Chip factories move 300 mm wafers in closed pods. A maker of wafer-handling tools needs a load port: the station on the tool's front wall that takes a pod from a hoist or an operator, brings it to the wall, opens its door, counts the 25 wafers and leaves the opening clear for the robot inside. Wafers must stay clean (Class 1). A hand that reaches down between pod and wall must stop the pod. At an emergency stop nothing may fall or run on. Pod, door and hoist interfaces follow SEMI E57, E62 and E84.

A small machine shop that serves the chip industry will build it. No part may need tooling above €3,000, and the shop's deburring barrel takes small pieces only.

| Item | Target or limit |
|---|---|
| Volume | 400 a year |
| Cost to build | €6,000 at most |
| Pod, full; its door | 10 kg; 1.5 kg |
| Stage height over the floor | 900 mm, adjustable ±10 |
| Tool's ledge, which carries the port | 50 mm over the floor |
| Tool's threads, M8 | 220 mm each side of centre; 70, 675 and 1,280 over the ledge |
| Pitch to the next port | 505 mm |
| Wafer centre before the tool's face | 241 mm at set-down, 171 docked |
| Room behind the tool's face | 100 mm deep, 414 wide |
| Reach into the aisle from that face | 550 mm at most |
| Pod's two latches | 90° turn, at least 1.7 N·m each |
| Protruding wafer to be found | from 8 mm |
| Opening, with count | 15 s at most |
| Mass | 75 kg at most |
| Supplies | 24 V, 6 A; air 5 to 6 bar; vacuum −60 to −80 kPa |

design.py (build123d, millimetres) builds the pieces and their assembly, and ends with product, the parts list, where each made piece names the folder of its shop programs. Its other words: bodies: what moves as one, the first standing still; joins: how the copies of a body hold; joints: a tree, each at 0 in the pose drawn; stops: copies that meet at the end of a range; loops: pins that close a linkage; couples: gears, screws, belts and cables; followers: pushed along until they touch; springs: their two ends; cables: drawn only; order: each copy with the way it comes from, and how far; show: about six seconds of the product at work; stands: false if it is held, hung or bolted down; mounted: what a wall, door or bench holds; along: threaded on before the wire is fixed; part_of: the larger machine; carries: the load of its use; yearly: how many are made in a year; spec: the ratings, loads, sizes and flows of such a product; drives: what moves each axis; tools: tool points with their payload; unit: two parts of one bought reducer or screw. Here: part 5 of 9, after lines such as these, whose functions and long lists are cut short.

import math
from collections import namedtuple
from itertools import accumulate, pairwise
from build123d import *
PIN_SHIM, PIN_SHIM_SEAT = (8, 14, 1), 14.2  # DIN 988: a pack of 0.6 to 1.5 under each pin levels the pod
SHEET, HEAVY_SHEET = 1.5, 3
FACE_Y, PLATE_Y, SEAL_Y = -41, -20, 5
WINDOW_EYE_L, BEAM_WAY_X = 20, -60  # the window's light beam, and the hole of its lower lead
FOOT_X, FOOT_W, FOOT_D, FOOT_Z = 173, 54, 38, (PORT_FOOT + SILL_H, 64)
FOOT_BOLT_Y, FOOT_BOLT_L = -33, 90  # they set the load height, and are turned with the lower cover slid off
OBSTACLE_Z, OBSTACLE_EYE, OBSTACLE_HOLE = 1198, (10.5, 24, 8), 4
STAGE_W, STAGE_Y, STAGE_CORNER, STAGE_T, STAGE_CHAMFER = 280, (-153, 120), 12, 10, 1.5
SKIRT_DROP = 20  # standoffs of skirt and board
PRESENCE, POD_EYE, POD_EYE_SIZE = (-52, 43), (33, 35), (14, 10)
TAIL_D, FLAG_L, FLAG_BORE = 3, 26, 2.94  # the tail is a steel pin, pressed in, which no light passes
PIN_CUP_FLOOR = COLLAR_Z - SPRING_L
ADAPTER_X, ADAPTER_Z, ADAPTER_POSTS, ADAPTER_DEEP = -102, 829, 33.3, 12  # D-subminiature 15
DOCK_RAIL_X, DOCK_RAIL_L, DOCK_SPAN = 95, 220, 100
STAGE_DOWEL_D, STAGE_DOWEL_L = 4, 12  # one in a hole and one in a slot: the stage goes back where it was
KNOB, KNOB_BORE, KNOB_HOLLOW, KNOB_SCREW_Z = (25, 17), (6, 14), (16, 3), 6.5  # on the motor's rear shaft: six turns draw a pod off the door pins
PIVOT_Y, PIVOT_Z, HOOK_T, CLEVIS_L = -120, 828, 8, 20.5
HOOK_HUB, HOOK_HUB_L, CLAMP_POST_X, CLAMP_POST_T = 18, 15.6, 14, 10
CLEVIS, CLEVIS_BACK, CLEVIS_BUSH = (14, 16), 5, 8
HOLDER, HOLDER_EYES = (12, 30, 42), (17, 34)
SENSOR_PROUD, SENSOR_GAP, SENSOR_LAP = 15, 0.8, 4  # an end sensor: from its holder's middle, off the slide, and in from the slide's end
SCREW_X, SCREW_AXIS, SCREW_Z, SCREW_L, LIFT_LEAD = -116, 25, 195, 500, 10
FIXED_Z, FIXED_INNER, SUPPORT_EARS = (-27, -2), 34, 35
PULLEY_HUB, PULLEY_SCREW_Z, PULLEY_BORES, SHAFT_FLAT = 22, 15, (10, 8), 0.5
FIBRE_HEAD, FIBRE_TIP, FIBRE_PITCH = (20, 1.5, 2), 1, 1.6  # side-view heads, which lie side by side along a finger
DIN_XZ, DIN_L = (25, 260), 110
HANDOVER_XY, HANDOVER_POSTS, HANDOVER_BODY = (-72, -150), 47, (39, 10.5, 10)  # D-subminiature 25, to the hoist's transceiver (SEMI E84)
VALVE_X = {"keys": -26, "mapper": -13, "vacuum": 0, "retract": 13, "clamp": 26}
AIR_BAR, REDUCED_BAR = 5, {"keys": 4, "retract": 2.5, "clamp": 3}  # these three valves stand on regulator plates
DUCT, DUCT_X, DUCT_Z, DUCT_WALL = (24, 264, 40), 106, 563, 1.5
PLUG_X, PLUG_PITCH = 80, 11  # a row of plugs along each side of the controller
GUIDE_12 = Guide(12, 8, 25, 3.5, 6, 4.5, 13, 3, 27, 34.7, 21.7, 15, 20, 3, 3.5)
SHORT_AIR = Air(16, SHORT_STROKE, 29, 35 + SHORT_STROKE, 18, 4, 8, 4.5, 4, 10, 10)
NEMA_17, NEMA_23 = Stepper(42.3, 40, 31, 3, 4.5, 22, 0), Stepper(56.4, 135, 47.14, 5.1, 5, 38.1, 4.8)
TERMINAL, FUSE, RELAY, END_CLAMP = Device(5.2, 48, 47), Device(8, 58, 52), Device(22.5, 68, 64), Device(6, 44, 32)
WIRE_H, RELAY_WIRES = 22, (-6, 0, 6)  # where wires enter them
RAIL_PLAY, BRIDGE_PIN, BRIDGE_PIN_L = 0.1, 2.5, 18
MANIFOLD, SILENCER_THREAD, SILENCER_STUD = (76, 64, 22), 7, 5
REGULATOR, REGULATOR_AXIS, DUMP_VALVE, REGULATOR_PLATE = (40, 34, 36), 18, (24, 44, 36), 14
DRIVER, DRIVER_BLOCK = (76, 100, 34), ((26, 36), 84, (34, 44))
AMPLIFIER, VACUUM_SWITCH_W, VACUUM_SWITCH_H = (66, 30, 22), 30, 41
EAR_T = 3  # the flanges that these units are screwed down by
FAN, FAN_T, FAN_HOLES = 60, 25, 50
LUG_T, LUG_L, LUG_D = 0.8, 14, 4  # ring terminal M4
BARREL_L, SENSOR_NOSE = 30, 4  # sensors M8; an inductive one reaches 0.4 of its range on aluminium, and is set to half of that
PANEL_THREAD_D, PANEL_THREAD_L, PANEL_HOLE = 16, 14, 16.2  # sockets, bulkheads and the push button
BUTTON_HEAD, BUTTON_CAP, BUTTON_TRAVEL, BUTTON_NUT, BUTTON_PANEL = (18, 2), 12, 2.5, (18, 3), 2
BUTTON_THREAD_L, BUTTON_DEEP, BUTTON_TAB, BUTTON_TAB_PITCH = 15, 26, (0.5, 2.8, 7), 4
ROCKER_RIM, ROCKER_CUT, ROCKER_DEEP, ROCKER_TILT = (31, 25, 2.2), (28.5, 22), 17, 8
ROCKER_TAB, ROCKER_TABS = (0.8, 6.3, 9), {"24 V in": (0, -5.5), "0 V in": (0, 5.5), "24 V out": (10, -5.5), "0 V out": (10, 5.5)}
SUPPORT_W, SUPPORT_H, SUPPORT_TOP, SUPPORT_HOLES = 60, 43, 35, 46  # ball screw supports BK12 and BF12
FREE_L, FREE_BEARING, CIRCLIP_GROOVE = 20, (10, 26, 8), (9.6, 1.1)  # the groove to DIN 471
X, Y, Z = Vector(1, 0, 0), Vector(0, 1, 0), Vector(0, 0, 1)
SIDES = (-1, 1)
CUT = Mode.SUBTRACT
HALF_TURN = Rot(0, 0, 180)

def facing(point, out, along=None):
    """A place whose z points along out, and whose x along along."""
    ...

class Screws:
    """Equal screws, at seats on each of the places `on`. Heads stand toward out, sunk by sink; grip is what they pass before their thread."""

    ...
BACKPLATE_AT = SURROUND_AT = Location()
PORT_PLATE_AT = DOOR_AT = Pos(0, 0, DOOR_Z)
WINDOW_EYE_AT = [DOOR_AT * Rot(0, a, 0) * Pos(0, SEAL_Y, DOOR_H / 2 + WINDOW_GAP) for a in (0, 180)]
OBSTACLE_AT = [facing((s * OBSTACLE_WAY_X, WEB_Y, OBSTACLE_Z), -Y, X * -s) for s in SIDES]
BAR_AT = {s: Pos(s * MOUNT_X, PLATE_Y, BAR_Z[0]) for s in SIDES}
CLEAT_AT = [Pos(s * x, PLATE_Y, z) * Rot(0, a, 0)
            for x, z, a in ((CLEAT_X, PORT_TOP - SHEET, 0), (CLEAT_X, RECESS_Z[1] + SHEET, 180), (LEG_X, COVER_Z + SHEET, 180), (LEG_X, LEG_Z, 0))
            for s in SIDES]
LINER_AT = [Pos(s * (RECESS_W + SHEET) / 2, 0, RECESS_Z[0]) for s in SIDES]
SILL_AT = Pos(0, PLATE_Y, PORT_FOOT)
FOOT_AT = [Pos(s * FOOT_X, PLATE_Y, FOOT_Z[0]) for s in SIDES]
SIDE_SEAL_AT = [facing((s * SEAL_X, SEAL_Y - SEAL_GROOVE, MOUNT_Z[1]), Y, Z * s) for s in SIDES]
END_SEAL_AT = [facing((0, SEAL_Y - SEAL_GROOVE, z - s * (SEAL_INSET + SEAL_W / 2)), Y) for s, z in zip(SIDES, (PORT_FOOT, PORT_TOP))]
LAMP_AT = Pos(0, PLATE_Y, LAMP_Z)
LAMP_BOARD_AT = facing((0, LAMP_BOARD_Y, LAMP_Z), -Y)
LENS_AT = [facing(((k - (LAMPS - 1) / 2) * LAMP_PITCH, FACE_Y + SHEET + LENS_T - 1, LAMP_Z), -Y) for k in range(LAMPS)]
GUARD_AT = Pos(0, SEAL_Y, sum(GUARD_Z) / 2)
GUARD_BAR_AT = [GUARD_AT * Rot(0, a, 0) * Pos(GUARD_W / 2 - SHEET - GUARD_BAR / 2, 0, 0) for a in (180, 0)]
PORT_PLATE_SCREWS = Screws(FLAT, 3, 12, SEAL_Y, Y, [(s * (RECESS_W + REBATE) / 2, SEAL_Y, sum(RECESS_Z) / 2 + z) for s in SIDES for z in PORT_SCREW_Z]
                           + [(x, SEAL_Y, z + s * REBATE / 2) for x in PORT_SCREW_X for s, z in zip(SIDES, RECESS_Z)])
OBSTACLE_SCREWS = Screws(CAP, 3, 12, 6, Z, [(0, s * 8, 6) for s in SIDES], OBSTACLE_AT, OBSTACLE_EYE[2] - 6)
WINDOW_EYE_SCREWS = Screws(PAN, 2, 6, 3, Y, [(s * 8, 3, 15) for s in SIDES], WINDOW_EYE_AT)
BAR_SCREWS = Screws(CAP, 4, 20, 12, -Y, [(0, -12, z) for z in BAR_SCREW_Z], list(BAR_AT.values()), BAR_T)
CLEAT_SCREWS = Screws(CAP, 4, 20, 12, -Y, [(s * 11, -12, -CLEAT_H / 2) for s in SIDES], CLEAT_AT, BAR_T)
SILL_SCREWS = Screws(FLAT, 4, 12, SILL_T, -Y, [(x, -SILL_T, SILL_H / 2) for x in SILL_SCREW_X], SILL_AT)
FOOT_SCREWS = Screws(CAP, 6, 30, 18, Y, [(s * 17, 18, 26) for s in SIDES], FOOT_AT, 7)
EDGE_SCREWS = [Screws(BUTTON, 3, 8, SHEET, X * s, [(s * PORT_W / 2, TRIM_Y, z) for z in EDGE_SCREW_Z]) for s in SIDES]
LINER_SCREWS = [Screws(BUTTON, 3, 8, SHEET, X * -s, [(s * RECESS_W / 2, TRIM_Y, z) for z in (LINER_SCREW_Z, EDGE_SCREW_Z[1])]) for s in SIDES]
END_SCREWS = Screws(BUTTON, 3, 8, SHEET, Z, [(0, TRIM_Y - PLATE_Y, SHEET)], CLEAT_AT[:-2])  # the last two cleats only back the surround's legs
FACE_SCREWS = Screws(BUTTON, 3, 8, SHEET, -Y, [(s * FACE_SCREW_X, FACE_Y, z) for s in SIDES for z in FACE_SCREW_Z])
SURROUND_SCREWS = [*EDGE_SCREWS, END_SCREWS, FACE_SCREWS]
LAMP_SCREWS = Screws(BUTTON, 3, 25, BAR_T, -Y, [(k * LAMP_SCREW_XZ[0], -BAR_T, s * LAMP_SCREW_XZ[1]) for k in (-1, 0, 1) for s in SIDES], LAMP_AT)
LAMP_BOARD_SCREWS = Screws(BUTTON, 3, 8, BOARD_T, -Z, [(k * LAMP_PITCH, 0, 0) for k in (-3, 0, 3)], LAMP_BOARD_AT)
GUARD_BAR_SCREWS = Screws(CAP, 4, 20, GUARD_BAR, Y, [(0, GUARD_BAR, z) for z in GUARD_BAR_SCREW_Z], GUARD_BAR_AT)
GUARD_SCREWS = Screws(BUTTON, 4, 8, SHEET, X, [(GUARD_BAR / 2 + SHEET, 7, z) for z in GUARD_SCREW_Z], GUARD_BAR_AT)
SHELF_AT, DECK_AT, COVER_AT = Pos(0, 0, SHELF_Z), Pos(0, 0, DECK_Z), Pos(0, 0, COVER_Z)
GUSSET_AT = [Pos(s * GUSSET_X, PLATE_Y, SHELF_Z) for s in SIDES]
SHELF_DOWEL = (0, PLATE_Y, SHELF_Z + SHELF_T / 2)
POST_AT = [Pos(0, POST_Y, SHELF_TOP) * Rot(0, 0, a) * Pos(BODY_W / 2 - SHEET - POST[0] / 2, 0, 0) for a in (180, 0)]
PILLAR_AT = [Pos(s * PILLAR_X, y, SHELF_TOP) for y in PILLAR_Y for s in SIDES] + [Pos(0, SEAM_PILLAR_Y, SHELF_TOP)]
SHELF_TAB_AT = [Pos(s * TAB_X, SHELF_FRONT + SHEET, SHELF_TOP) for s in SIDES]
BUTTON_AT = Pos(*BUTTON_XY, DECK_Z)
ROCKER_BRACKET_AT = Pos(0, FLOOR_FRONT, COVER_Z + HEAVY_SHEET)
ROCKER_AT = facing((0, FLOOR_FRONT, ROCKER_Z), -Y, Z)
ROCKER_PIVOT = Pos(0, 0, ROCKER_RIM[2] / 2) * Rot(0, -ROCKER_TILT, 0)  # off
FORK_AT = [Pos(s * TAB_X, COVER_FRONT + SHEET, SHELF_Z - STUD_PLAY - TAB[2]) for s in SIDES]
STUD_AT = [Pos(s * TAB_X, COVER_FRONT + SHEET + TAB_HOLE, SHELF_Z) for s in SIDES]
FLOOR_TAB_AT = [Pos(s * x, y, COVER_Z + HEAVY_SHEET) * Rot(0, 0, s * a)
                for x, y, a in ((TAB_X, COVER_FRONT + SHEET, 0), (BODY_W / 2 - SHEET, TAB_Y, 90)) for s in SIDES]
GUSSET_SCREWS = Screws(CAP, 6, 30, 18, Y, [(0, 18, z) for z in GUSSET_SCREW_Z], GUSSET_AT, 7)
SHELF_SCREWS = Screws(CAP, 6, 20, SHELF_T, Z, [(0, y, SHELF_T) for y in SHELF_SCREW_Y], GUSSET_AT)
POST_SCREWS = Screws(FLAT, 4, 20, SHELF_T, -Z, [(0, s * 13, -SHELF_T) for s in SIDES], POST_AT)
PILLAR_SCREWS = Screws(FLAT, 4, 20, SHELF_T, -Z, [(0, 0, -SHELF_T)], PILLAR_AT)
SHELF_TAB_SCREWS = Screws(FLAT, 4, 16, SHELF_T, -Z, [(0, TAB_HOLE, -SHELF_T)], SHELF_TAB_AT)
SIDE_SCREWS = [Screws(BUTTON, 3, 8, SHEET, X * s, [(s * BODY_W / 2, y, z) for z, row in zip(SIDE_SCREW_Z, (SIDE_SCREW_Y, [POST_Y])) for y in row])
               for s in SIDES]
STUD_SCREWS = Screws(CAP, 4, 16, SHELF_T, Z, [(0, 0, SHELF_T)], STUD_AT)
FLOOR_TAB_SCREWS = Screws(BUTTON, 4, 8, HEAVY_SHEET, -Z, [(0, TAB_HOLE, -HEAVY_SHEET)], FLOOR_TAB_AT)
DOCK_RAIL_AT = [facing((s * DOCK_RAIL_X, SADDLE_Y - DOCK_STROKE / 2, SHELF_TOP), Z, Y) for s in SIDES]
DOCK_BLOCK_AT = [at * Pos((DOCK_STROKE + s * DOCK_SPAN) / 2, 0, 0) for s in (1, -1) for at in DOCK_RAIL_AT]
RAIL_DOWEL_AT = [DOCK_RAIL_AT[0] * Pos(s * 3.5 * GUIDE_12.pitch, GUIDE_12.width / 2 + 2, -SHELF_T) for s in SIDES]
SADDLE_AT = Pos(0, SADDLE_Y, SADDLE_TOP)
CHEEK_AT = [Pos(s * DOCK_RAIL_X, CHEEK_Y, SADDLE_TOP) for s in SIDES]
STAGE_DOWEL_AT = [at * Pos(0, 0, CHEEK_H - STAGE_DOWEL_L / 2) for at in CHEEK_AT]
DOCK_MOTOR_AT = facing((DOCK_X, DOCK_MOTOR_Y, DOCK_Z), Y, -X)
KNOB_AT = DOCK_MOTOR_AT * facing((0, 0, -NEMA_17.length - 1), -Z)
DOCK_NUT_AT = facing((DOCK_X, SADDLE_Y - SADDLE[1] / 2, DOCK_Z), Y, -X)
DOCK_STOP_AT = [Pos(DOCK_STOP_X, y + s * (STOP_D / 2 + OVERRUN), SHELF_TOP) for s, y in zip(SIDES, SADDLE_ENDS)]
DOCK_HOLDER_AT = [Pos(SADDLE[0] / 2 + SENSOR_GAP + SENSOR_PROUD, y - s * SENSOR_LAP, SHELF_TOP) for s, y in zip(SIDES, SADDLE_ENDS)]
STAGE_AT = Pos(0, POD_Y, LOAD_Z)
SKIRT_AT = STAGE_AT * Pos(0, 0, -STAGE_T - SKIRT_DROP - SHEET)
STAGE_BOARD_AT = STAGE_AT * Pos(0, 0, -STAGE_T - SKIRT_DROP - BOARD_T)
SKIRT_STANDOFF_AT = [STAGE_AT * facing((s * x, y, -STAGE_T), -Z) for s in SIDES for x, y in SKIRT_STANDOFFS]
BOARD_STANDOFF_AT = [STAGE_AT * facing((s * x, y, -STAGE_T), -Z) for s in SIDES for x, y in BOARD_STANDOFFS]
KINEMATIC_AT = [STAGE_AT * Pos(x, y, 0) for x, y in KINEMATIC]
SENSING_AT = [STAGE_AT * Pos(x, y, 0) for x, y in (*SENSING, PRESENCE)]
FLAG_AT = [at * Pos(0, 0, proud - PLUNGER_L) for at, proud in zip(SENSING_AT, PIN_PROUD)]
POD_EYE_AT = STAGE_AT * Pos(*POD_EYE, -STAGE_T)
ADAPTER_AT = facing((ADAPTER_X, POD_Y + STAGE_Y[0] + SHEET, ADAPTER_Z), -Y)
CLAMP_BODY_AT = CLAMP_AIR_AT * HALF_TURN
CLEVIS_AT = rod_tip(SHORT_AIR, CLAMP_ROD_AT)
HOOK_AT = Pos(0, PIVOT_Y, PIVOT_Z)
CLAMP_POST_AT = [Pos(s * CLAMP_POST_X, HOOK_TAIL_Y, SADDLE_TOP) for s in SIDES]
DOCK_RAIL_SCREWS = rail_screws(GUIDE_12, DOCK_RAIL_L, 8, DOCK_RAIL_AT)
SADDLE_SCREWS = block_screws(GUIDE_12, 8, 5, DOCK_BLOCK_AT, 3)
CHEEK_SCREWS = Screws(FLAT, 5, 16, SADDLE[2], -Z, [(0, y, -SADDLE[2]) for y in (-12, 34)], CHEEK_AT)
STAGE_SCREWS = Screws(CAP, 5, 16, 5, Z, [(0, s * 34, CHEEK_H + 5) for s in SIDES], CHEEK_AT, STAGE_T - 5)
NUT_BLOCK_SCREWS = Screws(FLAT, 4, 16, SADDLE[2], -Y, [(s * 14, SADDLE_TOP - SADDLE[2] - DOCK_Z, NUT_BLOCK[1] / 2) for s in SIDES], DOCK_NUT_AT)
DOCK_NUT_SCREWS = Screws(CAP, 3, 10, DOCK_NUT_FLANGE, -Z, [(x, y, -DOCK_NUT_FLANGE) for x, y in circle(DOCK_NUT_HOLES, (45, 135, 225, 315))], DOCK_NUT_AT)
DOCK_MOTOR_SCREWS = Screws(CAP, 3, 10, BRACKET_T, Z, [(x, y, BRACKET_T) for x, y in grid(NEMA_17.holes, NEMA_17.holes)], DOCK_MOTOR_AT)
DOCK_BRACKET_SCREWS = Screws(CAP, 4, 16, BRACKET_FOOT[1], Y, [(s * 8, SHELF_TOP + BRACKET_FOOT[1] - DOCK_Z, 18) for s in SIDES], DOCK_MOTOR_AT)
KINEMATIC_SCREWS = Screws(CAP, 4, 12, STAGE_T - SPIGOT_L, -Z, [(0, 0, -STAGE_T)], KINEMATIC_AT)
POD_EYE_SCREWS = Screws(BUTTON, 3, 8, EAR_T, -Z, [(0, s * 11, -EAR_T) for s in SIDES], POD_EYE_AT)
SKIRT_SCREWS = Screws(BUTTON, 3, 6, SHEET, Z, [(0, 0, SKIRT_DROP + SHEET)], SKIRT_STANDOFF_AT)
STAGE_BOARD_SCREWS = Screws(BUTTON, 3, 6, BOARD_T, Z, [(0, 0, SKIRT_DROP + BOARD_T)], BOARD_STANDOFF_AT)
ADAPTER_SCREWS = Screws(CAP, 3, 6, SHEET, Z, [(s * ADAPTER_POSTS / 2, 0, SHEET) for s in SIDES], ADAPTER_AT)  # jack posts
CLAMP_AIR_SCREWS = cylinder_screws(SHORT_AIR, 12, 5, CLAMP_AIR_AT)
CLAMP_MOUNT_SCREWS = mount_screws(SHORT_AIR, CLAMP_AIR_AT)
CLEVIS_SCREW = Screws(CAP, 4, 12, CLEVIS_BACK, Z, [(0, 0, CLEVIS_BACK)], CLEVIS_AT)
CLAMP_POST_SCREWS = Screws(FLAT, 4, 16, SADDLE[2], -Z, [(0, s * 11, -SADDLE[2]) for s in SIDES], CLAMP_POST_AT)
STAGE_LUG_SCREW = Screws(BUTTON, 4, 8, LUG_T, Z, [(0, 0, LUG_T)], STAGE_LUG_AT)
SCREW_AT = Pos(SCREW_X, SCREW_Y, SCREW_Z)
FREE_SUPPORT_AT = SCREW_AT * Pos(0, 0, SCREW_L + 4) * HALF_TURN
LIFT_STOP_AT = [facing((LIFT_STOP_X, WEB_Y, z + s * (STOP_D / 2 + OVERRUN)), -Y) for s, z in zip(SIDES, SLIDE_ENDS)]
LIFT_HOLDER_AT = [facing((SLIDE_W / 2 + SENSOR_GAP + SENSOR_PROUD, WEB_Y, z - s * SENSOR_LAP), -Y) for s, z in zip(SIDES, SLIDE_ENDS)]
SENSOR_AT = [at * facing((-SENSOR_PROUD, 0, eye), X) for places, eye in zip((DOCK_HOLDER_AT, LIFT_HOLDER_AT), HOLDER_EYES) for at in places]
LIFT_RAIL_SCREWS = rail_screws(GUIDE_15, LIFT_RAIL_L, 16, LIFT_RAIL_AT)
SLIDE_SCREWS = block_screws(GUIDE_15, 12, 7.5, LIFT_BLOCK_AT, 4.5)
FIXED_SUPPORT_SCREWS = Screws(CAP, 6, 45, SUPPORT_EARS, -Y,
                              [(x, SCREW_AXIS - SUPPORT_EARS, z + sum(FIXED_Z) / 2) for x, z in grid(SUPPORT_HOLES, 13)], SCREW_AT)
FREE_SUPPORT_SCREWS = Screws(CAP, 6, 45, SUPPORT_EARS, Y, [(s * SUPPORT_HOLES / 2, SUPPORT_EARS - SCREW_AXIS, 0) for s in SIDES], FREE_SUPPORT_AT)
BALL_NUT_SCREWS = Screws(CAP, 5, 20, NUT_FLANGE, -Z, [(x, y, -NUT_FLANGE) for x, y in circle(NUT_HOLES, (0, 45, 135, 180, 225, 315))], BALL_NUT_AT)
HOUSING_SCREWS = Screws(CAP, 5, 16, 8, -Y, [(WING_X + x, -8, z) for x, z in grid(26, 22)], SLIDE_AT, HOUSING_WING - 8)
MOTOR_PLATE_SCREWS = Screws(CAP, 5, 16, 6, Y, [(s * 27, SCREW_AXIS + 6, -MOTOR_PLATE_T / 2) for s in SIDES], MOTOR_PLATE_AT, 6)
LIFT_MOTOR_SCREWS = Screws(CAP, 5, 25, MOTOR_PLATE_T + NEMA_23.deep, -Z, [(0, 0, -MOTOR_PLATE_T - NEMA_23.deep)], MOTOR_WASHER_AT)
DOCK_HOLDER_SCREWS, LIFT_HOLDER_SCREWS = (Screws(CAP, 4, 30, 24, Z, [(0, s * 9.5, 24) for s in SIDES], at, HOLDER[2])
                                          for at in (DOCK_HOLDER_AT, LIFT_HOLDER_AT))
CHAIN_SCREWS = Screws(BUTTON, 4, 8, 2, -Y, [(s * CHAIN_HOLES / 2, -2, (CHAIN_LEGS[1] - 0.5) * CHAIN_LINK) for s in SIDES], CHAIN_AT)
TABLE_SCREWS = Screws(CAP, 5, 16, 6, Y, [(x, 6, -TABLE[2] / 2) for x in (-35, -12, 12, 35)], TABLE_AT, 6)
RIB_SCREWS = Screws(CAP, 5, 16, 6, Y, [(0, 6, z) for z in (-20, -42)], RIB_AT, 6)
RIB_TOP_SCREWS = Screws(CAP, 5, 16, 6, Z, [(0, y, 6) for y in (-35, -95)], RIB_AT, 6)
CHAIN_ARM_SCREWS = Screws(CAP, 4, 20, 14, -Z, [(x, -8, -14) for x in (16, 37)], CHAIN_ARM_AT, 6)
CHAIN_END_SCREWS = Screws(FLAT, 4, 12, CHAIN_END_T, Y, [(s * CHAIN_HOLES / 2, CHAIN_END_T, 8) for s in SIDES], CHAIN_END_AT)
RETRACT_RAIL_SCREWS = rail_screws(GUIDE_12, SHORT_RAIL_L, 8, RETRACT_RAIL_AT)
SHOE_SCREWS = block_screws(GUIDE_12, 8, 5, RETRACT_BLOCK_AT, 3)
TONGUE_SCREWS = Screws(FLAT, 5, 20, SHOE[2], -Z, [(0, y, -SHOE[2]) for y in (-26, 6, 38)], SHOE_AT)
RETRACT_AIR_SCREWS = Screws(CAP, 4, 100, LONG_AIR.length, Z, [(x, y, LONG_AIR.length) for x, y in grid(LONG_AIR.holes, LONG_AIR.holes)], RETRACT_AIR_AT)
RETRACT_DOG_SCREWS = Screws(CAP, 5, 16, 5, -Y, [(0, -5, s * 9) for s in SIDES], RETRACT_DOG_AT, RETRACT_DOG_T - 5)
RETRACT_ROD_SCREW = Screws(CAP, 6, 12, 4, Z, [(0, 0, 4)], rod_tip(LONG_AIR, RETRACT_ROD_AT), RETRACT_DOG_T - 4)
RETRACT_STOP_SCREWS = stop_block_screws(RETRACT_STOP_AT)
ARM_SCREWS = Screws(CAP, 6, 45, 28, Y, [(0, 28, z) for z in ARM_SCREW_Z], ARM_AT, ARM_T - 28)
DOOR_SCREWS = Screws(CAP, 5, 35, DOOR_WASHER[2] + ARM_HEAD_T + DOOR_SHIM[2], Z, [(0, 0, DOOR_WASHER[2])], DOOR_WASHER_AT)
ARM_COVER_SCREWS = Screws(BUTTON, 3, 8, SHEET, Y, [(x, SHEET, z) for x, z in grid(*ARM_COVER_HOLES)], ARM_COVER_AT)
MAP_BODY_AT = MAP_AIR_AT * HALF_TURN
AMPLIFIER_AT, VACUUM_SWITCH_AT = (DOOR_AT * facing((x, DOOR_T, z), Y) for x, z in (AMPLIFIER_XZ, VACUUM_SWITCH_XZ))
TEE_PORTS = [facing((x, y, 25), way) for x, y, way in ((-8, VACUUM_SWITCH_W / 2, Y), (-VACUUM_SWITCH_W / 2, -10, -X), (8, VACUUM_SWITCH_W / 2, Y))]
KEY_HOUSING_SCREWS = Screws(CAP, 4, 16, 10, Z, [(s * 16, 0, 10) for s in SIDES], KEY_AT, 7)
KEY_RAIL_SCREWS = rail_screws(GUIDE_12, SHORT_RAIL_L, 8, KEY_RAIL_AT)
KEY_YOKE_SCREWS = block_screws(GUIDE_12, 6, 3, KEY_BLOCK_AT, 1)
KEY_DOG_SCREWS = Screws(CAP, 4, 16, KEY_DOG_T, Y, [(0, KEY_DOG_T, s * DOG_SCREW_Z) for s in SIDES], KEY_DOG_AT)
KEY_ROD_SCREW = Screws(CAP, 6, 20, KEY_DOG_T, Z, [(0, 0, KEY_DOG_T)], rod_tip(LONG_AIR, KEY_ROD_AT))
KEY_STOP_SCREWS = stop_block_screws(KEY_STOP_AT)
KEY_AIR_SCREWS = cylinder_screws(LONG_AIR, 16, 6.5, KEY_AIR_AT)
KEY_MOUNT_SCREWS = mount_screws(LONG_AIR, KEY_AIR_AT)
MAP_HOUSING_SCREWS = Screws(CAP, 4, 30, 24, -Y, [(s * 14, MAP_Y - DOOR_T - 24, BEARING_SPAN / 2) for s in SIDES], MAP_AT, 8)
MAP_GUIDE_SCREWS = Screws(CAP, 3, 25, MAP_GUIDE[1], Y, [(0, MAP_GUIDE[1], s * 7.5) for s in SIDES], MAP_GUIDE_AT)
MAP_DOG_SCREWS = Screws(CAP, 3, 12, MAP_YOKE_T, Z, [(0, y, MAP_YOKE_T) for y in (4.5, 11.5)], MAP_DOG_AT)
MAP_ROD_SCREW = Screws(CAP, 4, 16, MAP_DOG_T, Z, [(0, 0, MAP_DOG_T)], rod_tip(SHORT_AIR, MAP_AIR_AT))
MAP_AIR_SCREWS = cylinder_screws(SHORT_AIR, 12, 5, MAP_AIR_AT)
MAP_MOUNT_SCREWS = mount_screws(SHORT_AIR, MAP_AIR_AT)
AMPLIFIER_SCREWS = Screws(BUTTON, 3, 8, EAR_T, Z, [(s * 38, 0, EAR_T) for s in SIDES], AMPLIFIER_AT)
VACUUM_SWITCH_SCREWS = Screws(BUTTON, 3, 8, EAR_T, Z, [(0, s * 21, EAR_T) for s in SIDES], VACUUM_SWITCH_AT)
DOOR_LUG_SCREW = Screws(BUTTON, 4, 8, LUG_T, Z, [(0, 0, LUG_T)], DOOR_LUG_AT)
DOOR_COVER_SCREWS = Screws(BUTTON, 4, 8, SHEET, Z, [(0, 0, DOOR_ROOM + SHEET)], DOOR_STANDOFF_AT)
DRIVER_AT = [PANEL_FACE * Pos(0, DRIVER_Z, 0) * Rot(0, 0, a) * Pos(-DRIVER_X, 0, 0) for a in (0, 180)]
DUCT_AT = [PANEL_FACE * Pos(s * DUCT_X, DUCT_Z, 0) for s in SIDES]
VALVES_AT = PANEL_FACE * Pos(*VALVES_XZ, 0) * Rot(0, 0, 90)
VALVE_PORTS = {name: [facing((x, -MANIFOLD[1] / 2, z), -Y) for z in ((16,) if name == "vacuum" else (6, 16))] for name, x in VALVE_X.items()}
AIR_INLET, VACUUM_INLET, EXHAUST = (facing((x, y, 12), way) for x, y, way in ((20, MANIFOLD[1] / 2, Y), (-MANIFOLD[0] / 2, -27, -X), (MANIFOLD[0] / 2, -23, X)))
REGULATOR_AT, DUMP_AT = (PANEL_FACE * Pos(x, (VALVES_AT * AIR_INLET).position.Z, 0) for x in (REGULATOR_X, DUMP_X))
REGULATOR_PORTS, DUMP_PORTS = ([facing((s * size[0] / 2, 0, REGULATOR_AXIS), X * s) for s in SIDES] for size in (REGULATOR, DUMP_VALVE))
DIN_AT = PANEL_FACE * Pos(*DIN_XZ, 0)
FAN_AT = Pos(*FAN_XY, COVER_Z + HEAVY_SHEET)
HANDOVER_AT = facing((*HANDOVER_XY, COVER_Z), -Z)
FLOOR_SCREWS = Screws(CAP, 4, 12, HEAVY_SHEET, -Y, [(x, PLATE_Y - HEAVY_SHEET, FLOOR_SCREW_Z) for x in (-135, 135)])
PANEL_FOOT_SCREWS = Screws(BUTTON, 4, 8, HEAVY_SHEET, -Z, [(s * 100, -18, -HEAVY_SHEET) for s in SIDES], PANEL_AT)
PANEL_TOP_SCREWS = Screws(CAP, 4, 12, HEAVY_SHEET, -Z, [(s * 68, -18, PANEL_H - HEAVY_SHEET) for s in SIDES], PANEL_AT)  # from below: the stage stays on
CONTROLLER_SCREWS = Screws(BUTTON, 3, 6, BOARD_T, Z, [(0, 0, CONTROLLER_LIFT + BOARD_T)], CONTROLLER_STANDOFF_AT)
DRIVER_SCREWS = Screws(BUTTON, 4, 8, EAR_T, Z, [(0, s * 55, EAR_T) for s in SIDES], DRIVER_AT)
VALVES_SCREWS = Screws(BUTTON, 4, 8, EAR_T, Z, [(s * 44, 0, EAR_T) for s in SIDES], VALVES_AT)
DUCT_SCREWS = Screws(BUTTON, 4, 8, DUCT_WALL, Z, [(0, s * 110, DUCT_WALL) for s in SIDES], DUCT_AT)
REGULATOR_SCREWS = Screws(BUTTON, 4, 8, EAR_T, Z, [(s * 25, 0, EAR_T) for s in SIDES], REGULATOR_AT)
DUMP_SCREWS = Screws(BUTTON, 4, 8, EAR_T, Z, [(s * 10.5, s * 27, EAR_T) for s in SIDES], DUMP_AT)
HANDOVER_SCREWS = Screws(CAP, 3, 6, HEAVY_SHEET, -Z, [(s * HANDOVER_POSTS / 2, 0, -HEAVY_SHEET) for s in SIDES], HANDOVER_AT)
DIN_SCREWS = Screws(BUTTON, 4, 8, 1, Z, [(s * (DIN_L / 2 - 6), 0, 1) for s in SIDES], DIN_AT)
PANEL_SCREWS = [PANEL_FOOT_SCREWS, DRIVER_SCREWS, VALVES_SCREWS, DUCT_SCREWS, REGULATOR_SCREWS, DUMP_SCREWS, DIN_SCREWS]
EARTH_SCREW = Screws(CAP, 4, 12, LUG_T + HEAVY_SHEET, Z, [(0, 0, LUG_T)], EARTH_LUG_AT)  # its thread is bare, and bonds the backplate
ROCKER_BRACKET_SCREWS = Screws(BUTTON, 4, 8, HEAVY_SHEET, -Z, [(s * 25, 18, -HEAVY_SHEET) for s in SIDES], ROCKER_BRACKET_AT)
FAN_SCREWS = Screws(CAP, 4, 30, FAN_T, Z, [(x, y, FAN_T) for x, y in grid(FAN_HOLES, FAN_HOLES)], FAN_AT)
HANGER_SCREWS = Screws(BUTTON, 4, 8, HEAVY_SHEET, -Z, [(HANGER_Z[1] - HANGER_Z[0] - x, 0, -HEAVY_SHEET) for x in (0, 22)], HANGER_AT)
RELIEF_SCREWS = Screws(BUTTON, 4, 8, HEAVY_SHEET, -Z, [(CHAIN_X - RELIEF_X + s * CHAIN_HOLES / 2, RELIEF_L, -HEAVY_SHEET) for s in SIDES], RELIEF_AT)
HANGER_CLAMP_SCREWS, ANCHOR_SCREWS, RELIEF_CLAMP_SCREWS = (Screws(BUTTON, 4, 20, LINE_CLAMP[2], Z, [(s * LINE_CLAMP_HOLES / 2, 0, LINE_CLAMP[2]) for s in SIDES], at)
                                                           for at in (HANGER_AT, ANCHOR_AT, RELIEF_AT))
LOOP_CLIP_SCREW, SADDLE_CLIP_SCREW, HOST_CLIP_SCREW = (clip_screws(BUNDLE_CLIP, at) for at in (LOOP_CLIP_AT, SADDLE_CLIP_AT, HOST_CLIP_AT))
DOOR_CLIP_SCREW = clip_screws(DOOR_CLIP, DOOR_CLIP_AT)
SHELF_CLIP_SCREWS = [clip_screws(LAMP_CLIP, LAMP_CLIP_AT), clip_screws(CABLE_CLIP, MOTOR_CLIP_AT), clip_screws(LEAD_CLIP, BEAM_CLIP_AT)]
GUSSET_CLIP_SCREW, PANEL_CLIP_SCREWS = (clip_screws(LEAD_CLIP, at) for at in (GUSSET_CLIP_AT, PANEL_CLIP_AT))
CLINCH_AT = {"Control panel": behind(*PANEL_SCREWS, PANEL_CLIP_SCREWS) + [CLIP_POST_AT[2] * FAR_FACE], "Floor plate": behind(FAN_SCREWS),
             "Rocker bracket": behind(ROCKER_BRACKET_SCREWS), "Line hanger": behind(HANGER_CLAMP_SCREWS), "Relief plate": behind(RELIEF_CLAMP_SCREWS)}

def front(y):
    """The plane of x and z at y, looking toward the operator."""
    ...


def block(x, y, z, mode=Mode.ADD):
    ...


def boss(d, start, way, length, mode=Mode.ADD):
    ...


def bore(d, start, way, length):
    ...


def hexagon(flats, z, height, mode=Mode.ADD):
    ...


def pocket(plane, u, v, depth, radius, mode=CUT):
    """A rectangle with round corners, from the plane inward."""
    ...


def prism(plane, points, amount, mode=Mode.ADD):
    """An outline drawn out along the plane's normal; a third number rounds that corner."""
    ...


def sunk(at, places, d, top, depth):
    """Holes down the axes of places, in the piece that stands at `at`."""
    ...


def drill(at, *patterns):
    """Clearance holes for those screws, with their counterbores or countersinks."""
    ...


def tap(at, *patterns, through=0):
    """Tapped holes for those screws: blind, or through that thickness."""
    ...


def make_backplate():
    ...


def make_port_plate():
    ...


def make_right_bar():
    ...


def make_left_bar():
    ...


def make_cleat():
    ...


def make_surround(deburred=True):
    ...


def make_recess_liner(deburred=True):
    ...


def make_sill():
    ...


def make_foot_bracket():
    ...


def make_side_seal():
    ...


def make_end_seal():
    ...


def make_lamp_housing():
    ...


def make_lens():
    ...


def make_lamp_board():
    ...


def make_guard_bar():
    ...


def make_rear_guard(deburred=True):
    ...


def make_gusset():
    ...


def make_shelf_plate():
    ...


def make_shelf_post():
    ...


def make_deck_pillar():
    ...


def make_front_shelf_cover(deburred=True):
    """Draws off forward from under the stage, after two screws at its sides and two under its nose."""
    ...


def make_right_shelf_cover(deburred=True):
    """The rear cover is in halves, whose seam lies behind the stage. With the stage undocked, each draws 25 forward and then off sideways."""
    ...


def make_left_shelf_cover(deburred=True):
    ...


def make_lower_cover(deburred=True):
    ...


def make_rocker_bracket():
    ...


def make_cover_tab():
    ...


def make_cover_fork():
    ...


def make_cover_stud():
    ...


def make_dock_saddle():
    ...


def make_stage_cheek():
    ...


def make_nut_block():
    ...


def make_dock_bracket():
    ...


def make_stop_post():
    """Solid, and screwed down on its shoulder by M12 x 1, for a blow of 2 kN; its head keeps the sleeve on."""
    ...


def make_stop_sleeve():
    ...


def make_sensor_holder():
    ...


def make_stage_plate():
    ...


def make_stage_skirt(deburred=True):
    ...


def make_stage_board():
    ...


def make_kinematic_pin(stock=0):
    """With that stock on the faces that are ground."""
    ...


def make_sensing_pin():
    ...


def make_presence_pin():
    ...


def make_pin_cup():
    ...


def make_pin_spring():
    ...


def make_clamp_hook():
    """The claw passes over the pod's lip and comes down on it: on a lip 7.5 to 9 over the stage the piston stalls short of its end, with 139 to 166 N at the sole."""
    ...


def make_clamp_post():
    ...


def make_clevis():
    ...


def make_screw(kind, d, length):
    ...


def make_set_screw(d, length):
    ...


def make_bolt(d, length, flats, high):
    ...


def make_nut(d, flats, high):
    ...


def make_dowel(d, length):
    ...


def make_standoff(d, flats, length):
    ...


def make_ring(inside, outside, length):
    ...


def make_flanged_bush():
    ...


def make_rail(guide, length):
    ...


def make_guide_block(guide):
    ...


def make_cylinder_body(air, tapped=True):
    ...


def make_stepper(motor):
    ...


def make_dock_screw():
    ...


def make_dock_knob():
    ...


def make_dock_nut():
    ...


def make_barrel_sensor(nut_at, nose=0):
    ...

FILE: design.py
def make_window_eye():
    with BuildPart() as eye:
        block(6, (0.2 - SEAL_Y, 0), (0, 4.8))
        block(6, (0, 0.6), (0, 11))
        block(22, (0, 3), (11, WINDOW_EYE_L))
        drill(WINDOW_EYE_AT[0], WINDOW_EYE_SCREWS)
    return eye.part


def make_obstacle_eye():
    long, wide, high = OBSTACLE_EYE
    with BuildPart() as eye:
        block(long, wide, (0, high))
        boss(3, (long / 2, 0, high / 2), X, 0.5)  # lens
        drill(OBSTACLE_AT[0], OBSTACLE_SCREWS)
    return eye.part


def make_pod_eye():
    with BuildPart() as eye:
        pocket(Plane.XY.offset(STAGE_T), *POD_EYE_SIZE, STAGE_T + 12, 3, Mode.ADD)
        block(POD_EYE_SIZE[0], 30, (-EAR_T, 0))
        drill(POD_EYE_AT, POD_EYE_SCREWS)
    return eye.part


def make_adapter_socket():
    with BuildPart() as socket:
        block(39, 12.5, (-5, 0))
        block(27, 10, (-ADAPTER_DEEP, -5))
        prism(Plane.XY, [(-11, -4, 2), (11, -4, 2), (12.4, 4, 2), (-12.4, 4, 2)], 6)
        with Locations(*((2.74 * (k / 2 - 3.5), 1.42 * (-1) ** k, 6) for k in range(15))):
            Hole(0.55, 5)
        tap(ADAPTER_AT, ADAPTER_SCREWS, through=5)
    return socket.part


def make_handover_socket():
    wide, high, deep = HANDOVER_BODY
    with BuildPart() as socket:
        pocket(Plane.XY, wide, high, deep, 2, Mode.ADD)
        block(53, 12.5, (0, 1.5))
        prism(Plane.XY, [(-17.8, -4, 2), (17.8, -4, 2), (19.2, 4, 2), (-19.2, 4, 2)], 7.5)
        for s in SIDES:
            boss(5.5, (s * HANDOVER_POSTS / 2, 0, 0), Z, 7.5)  # jack posts
        with Locations(*((2.76 * (k / 2 - 6), 1.42 * (-1) ** k, 7.5) for k in range(25))):
            Hole(0.55, 5)
        tap(HANDOVER_AT, HANDOVER_SCREWS, through=7.5)
    return socket.part


def make_fibre_head():
    """The fibre enters at its heel, and a mirror in its tip turns the light toward +y."""
    long, wide, high = FIBRE_HEAD
    heel, side = FIBRE_TIP - long, wide / 2
    with BuildPart() as head:
        prism(Plane.XY.offset(-high / 2), [(heel, -side), (0, -side), (FIBRE_TIP, FIBRE_TIP - side), (FIBRE_TIP, side), (heel, side)], high)
        bore(1, (0, side, 0), -Y, 0.1)  # lens
    return head.part


def make_push_button():
    (head, high), tip = BUTTON_HEAD, -BUTTON_DEEP - BUTTON_TAB[2]
    with BuildPart() as body:
        boss(head, (0, 0, 0), Z, high)
        chamfer(body.edges().sort_by(Axis.Z)[-1], 0.8)
        boss(PANEL_THREAD_D, (0, 0, 0), -Z, BUTTON_THREAD_L)
        boss(PANEL_THREAD_D - 2, (0, 0, 0), -Z, BUTTON_DEEP)
        with Locations((0, 0, tip + BUTTON_TAB[2] / 2)), GridLocations(BUTTON_TAB_PITCH, 0, 3, 1):
            Box(*BUTTON_TAB)
        bore(1.2, (-head / 2, 0, tip + 2), X, head)
        bore(BUTTON_CAP + 0.2, (0, 0, high), -Z, BUTTON_TRAVEL + 2.6)
    return body.part


def make_button_cap():
    with BuildPart() as cap:
        boss(BUTTON_CAP, (0, 0, BUTTON_HEAD[1] + 0.3), -Z, 2.8)
        fillet(cap.edges().sort_by(Axis.Z)[-1], 0.25)
    return cap.part


def make_button_nut():
    flats, high = BUTTON_NUT
    with BuildPart() as nut:
        hexagon(flats, -BUTTON_PANEL - high, high)
        bore(PANEL_THREAD_D + 0.08, (0, 0, -BUTTON_PANEL), -Z, high)
    return nut.part


def make_power_switch():
    (long, wide), rim = ROCKER_CUT, ROCKER_RIM[2]
    end, tip = long / 2 - 0.2, -ROCKER_DEEP - ROCKER_TAB[2]
    with BuildPart() as housing:
        pocket(Plane.XY.offset(rim), *ROCKER_RIM, 1, Mode.ADD)
        chamfer(housing.faces().sort_by(Axis.Z)[-1].edges(), 0.5)
        block(long - 0.3, wide - 0.3, (-ROCKER_DEEP, 0))
        for s in SIDES:
            prism(front(5), [(s * end, -0.8), (s * (end + 0.75), -3.4), (s * end, -11)], 10)  # snap wedges, for panels of 0.8 to 3
        block(long - 2.3, wide - 1.7, (-5.6, rim), CUT)
        bore(1.3, (0, 0.4 - wide / 2, rim / 2), Y, wide - 0.8)  # the rocker's pivots snap in here
        for x, y in ROCKER_TABS.values():
            with Locations((x, y, tip + ROCKER_TAB[2] / 2)):
                Box(*ROCKER_TAB)
            bore(1.8, (x - 1, y, tip + 3.6), X, 2)
    return housing.part


def make_power_rocker():
    r, wide, slope = ROCKER_CUT[0] / 2 - 1.3, ROCKER_CUT[1] - 2, math.tan(math.radians(ROCKER_TILT))
    top, side = ROCKER_RIM[2] / 2 + 0.3, Plane(ROCKER_PIVOT * Rot(90, 0, 0))
    with BuildPart() as rocker:
        with BuildSketch(side):
            Circle(r)
            Polygon((0, top), (r, top + r * slope), (r, -2), (-r, -2), (-r, top + r * slope), align=None, mode=Mode.INTERSECT)
        extrude(amount=wide / 2, both=True)
        with Locations(side):
            Cylinder(0.6, wide + 1.1)  # pivots
    return rocker.part


def bearing_pair(play, mode):
    """Collars and inner rings of the angular-contact pair, which takes the lift's weight; each row of balls is a plain ring."""
    boss(20 + 2 * play, (0, 0, 0), -Z, FIXED_INNER, mode)
    for z in (-12, -20):
        boss(24 + 2 * play, (0, 0, z - play), Z, 4 + 2 * play, mode)


def support_block(z, foot):
    """Its foot lies toward +y or -y."""
    for wide, high in ((SUPPORT_W, SUPPORT_EARS), (SUPPORT_TOP, SUPPORT_H)):
        block(wide, tuple(sorted(foot * y for y in (SCREW_AXIS - high, SCREW_AXIS))), z)


def make_fixed_support():
    with BuildPart() as housing:
        support_block(FIXED_Z, 1)
        block(33, 33, (FIXED_Z[0] - 5, FIXED_Z[0]))  # cover
        bearing_pair(0.03, CUT)
        drill(SCREW_AT, FIXED_SUPPORT_SCREWS)
    return housing.part


def make_fixed_support_bearing():
    with BuildPart() as inner:
        bearing_pair(0, Mode.ADD)
        bore(12, (0, 0, 0), -Z, FIXED_INNER)
    return inner.part


def make_free_support():
    with BuildPart() as housing:
        support_block(FREE_L, -1)
        bore(FREE_BEARING[1] + 0.06, (0, 0, -FREE_L / 2), Z, FREE_L)  # the bearing floats
        drill(FREE_SUPPORT_AT, FREE_SUPPORT_SCREWS)
    return housing.part


def make_free_support_bearing():
    inside, outside, wide = FREE_BEARING
    with BuildPart() as bearing:
        Cylinder(outside / 2, wide)
        chamfer(bearing.edges(), 0.4)
        with Locations(*((0, 0, s * wide / 2) for s in SIDES)):
            Torus((outside + inside) / 4, 1.3, mode=CUT)  # shields
        Hole(inside / 2)
    return bearing.part


def panel_thread():
    hexagon(19, 0, 4)
    boss(PANEL_THREAD_D, (0, 0, 0), -Z, PANEL_THREAD_L)


def make_panel_socket():
    with BuildPart() as socket:
        panel_thread()
        boss(12, (0, 0, 4), Z, 9)  # M12 x 1, IEC 61076-2
        bore(8.5, (0, 0, 4), Z, 9)
    return socket.part


def make_bulkhead_union():
    """Its outer port looks toward the tool."""
    with BuildPart() as union:
        panel_thread()
        boss(13, (0, 0, 4), Z, 14)
        boss(12, (0, 0, 11), -Y, 21)
        bore(6, (0, 0, 15), -Z, 15 + PANEL_THREAD_L)
        bore(4, (0, 0, 11), -Y, 21)
        bore(6, (0, -8, 11), -Y, 13)
    return union.part


def make_earth_lug():
    with BuildPart() as lug:
        boss(8, (0, 0, 0), Z, LUG_T)
        block((0, LUG_L - 2), LUG_D - 1, (0, LUG_T))
        boss(LUG_D, (LUG_L, 0, LUG_D / 2 + 0.1), -X, 6)
        bore(2.5, (LUG_L, 0, LUG_D / 2 + 0.1), -X, 6)
        bore(4.3, (0, 0, 0), Z, LUG_T)
    return lug.part


def make_fan():
    with BuildPart() as fan:
        pocket(Plane.XY.offset(FAN_T), FAN, FAN, FAN_T, 4, Mode.ADD)
        bore(FAN - 3, (0, 0, 0), Z, FAN_T)
        boss(26, (0, 0, 0), Z, FAN_T - 2)
        for size in ((FAN, 3), (3, FAN)):
            block(*size, (0, 3))
        with Locations((0, 0, 14)), PolarLocations(19, 7):
            Box(15, 1, 18, rotation=(40, 0, 0))
        drill(FAN_AT, FAN_SCREWS)
    return fan.part


def make_motor_driver():
    with BuildPart() as driver:
        block(DRIVER[0], 118, (0, EAR_T))
        block(DRIVER[0], DRIVER[1], (0, DRIVER[2]))
        block(*DRIVER_BLOCK)  # terminals
        drill(DRIVER_AT[0], DRIVER_SCREWS)
    return driver.part


def make_valve_terminal():
    with BuildPart() as valves:
        block(98, 30, (0, EAR_T))
        block(MANIFOLD[0], MANIFOLD[1], (0, MANIFOLD[2]))
        for name, x in VALVE_X.items():
            seat = MANIFOLD[2] + REGULATOR_PLATE * (name in REDUCED_BAR)
            if name in REDUCED_BAR:
                block((x - 5, x + 5), (-46, 28), (MANIFOLD[2], seat))
                for d, high in ((9, 3), (5, 12)):
                    boss(d, (x, -38, seat), Z, high)  # its setting screw, locked by a nut
            block((x - 5, x + 5), (-28, 40), (seat, seat + 28))
            sunk(Location(), VALVE_PORTS[name], 4, 0, 12)
        sunk(Location(), [AIR_INLET, VACUUM_INLET], 6, 0, 8)
        sunk(Location(), [EXHAUST], SILENCER_THREAD, 0, SILENCER_STUD + 2)
        drill(VALVES_AT, VALVES_SCREWS)
    return valves.part


def make_vacuum_switch():
    with BuildPart() as switch:
        block(20, 50, (0, EAR_T))
        block(VACUUM_SWITCH_W, VACUUM_SWITCH_W, (0, VACUUM_SWITCH_H))
        pocket(Plane.XY.offset(VACUUM_SWITCH_H), 24, (-12, 2), 0.5, 1)  # display
        for x in (-8, 0, 8):
            boss(5, (x, 8.5, VACUUM_SWITCH_H), Z, 0.5)  # setting keys
        sunk(Location(), TEE_PORTS, 4, 0, 26)
        drill(VACUUM_SWITCH_AT, VACUUM_SWITCH_SCREWS)
    return switch.part


def make_duct():
    wide, long, deep = DUCT
    with BuildPart() as duct:
        block(wide, long, (0, deep))
        block(wide - 2 * DUCT_WALL, long, (DUCT_WALL, deep - DUCT_WALL), CUT)
        block(9, long, (DUCT_WALL, deep), CUT)
        with Locations((0, 0, 10 + deep / 2)), GridLocations(0, PLUG_PITCH, 1, 23):
            Box(wide, 6.5, deep, mode=CUT)
        drill(DUCT_AT[0], DUCT_SCREWS)
    return duct.part


def make_regulator():
    wide, high, deep = REGULATOR
    with BuildPart() as regulator:
        block(60, 24, (0, EAR_T))
        block(wide, high, (0, deep))
        boss(28, (0, high / 2, REGULATOR_AXIS), Y, 32)  # knob
        boss(30, (0, -high / 2, REGULATOR_AXIS), -Y, 45)  # bowl
        boss(26, (0, 0, deep), Z, 10)  # gauge
        sunk(Location(), REGULATOR_PORTS, 6, 0, 12)
        drill(REGULATOR_AT, REGULATOR_SCREWS)
    return regulator.part


def make_dump_valve():
    wide, high, deep = DUMP_VALVE
    with BuildPart() as valve:
        block(30, 64, (0, EAR_T))
        block(wide, high, (0, deep))
        block(16, (0, 20), (deep, deep + 22))  # coil
        boss(16, (0, -11, deep), Z, 16)  # pressure switch
        boss(12, (0, -high / 2, REGULATOR_AXIS), -Y, 18)  # silencer
        sunk(Location(), DUMP_PORTS, 6, 0, 10)
        drill(DUMP_AT, DUMP_SCREWS)
    return valve.part


def make_fibre_amplifier():
    with BuildPart() as amplifier:
        block(84, AMPLIFIER[1], (0, EAR_T))
        block(AMPLIFIER[0], AMPLIFIER[1], (0, AMPLIFIER[2]))
        drill(AMPLIFIER_AT, AMPLIFIER_SCREWS)
    return amplifier.part


def make_din_rail():
    with BuildPart() as rail:  # EN 60715, 35 x 7.5
        block(DIN_L, 27, (0, 7.5))
        block(DIN_L, 35, (6.5, 7.5))
        block(DIN_L, 25, (1, 7.5), CUT)
        drill(DIN_AT, DIN_SCREWS)
    return rail.part


def make_din_device(size, wires=(0,)):
    with BuildPart() as device:
        block(size.wide, size.high, (4.5, size.deep))
        chamfer(device.edges().filter_by(Axis.X).group_by(Axis.Z)[-1], 8)
        block(size.wide, 35.1, (6.4, 7.5), CUT)
        block(size.wide, 33.8, (4.5, 6.4), CUT)  # its foot snaps behind the rail's lips
        for x in wires:
            for s in SIDES:
                bore(3, (x, s * size.high / 2, WIRE_H), Y * -s, 8)
        if size is TERMINAL:
            bore(BRIDGE_PIN, (0, 0, size.deep), -Z, BRIDGE_PIN_L + 1)
    return device.part


def make_terminal_bridge():
    with BuildPart() as bridge:
        block(3 * TERMINAL.wide - 1, 4, (0, 4))
        for k in (-1, 0, 1):
            boss(BRIDGE_PIN, (k * (TERMINAL.wide + RAIL_PLAY), 0, 0), -Z, BRIDGE_PIN_L)
    return bridge.part


def screws(kind, d, length):
    screw = make_screw(kind, d, length)
    return [at * screw for at in Screws.placed[kind, d, length]]


def each(places, piece):
    return [at * piece for at in places]


if __name__ == "__main__":
    lens, small_block = make_lens(), make_guide_block(GUIDE_12)
    assembly = Compound(children=[
        BACKPLATE_AT * make_backplate(),  # Backplate-1
        PORT_PLATE_AT * make_port_plate(),  # Port plate-1
        *each(WINDOW_EYE_AT, make_window_eye()),  # Window sensor
        *each(OBSTACLE_AT, make_obstacle_eye()),  # Obstacle sensor
        BAR_AT[-1] * make_left_bar(),  # Left bar-1
        BAR_AT[1] * make_right_bar(),  # Right bar-1
        *each(CLEAT_AT, make_cleat()),  # Cleat
        SURROUND_AT * make_surround(),  # Surround-1
        *each(LINER_AT, make_recess_liner()),  # Recess liner
        SILL_AT * make_sill(),  # Sill-1
        *each(FOOT_AT, make_foot_bracket()),  # Foot bracket
        *each([Pos(s * FOOT_X, FOOT_BOLT_Y, FOOT_BOLT_L) for s in SIDES], make_bolt(12, FOOT_BOLT_L, 18, 7.5)),  # Levelling bolt
        *each([Pos(s * FOOT_X, FOOT_BOLT_Y, FOOT_Z[1]) for s in SIDES], make_nut(12, 18, 10.8)),  # Levelling nut
        *each(SIDE_SEAL_AT, make_side_seal()),  # Side seal
        *each(END_SEAL_AT, make_end_seal()),  # End seal
        LAMP_AT * make_lamp_housing(),  # Lamp housing-1
        LAMP_BOARD_AT * make_lamp_board(),  # Lamp board-1
        *each(LENS_AT[0:5:2], lens),  # Blue lens
        LENS_AT[1] * lens,  # Green lens-1
        *each(LENS_AT[3::4], lens),  # Amber lens
        LENS_AT[5] * lens,  # White lens-1
        LENS_AT[6] * lens,  # Red lens-1
        *each(GUARD_BAR_AT, make_guard_bar()),  # Guard bar
        GUARD_AT * make_rear_guard(),  # Rear guard-1

        *each(GUSSET_AT, make_gusset()),  # Gusset
        SHELF_AT * make_shelf_plate(),  # Shelf plate-1
        facing(Vector(SHELF_DOWEL) + Y * 10, -Y) * make_dowel(5, 20),  # Shelf dowel-1

        *each(POST_AT, make_shelf_post()),  # Shelf post
        *each(PILLAR_AT, make_deck_pillar()),  # Deck pillar
        DECK_AT * make_front_shelf_cover(),  # Front shelf cover-1
        *each(SHELF_TAB_AT, make_cover_tab()),  # Shelf tab
        DECK_AT * make_left_shelf_cover(),  # Left shelf cover-1
        DECK_AT * make_right_shelf_cover(),  # Right shelf cover-1
        BUTTON_AT * make_push_button(),  # Push button-1
        BUTTON_AT * make_button_cap(),  # Button cap-1
        BUTTON_AT * Pos(0, 0, BUTTON_PANEL - SHEET) * make_button_nut(),  # Button nut-1
        COVER_AT * make_lower_cover(),  # Lower cover-1
        *each(FLOOR_TAB_AT, make_cover_tab()),  # Cover tab
        *each(FORK_AT, make_cover_fork()),  # Cover fork
        *each(STUD_AT, make_cover_stud()),  # Cover stud
        ROCKER_BRACKET_AT * make_rocker_bracket(),  # Rocker bracket-1
        ROCKER_AT * make_power_switch(),  # Power switch-1
        ROCKER_AT * make_power_rocker(),  # Power rocker-1

        *each(DOCK_RAIL_AT, make_rail(GUIDE_12, DOCK_RAIL_L)),  # Dock rail
        *each(RAIL_DOWEL_AT, make_dowel(4, 12)),  # Rail dowel
        *each(DOCK_BLOCK_AT, small_block),  # Dock block
        SADDLE_AT * make_dock_saddle(),  # Dock saddle-1
        *each(CHEEK_AT, make_stage_cheek()),  # Stage cheek
        *each(STAGE_DOWEL_AT, make_dowel(STAGE_DOWEL_D, STAGE_DOWEL_L)),  # Stage dowel
        DOCK_NUT_AT * make_nut_block(),  # Nut block-1
        DOCK_NUT_AT * make_dock_nut(),  # Dock nut-1
        DOCK_MOTOR_AT * make_dock_bracket(),  # Dock bracket-1
        DOCK_MOTOR_AT * HALF_TURN * make_stepper(NEMA_17),  # Dock motor-1
        DOCK_MOTOR_AT * make_dock_screw(),  # Dock screw-1
        KNOB_AT * make_dock_knob(),  # Dock knob-1
        KNOB_AT * facing((KNOB_BORE[0] / 2 - SHAFT_FLAT + 5, 0, KNOB_SCREW_Z), X) * make_set_screw(3, 5),  # Knob set screw-1
        *each(DOCK_STOP_AT + LIFT_STOP_AT, make_stop_post()),  # Stop post
        *each(DOCK_STOP_AT + LIFT_STOP_AT, make_stop_sleeve()),  # Stop sleeve
        *each(DOCK_HOLDER_AT + LIFT_HOLDER_AT, make_sensor_holder()),  # Sensor holder
        *each(SENSOR_AT, make_barrel_sensor(SENSOR_PROUD + HOLDER[0] / 2, SENSOR_NOSE)),  # End sensor
        STAGE_AT * make_stage_plate(),  # Stage plate-1
        SKIRT_AT * make_stage_skirt(),  # Stage skirt-1
        STAGE_BOARD_AT * make_stage_board(),  # Stage board-1
        *each(SKIRT_STANDOFF_AT + BOARD_STANDOFF_AT, make_standoff(3, 5.5, SKIRT_DROP)),  # Stage standoff
        *each(KINEMATIC_AT, make_kinematic_pin()),  # Kinematic pin
        *each([at * Pos(0, 0, -PIN_SHIM[2]) for at in KINEMATIC_AT], make_ring(*PIN_SHIM)),  # Pin shim
        *each(SENSING_AT[:-1], make_sensing_pin()),  # Sensing pin
        SENSING_AT[-1] * make_presence_pin(),  # Presence pin-1
        *each(FLAG_AT, make_dowel(TAIL_D, FLAG_L)),  # Pin flag
        *each(SENSING_AT, make_pin_cup()),  # Pin cup
        *each([at * Pos(0, 0, PIN_CUP_FLOOR) for at in SENSING_AT], make_pin_spring()),  # Pin spring
        POD_EYE_AT * make_pod_eye(),  # Pod sensor-1
        ADAPTER_AT * make_adapter_socket(),  # Adapter socket-1
        HOOK_AT * make_clamp_hook(),  # Clamp hook-1
        *each([HOOK_AT * facing((s * HOOK_HUB_L / 2, 0, 0), X * s) for s in SIDES], make_flanged_bush()),  # Hook bush
        HOOK_AT * facing((-18, 0, 0), X) * make_dowel(6, 36),  # Hook pivot-1
        *each(CLAMP_POST_AT, make_clamp_post()),  # Clamp post
        CLEVIS_AT * make_clevis(),  # Clevis-1
        CLEVIS_AT * facing((0, -CLEVIS[1] / 2, CLEVIS_L), Y) * make_dowel(6, CLEVIS[1]),  # Clevis pin-1
        CLEVIS_AT * facing((0, -HOOK_T / 2, CLEVIS_L), Y) * make_ring(6.04, CLEVIS_BUSH, HOOK_T),  # Clevis bush-1
        *each([CLAMP_BODY_AT, MAP_BODY_AT], make_cylinder_body(SHORT_AIR)),  # Short cylinder
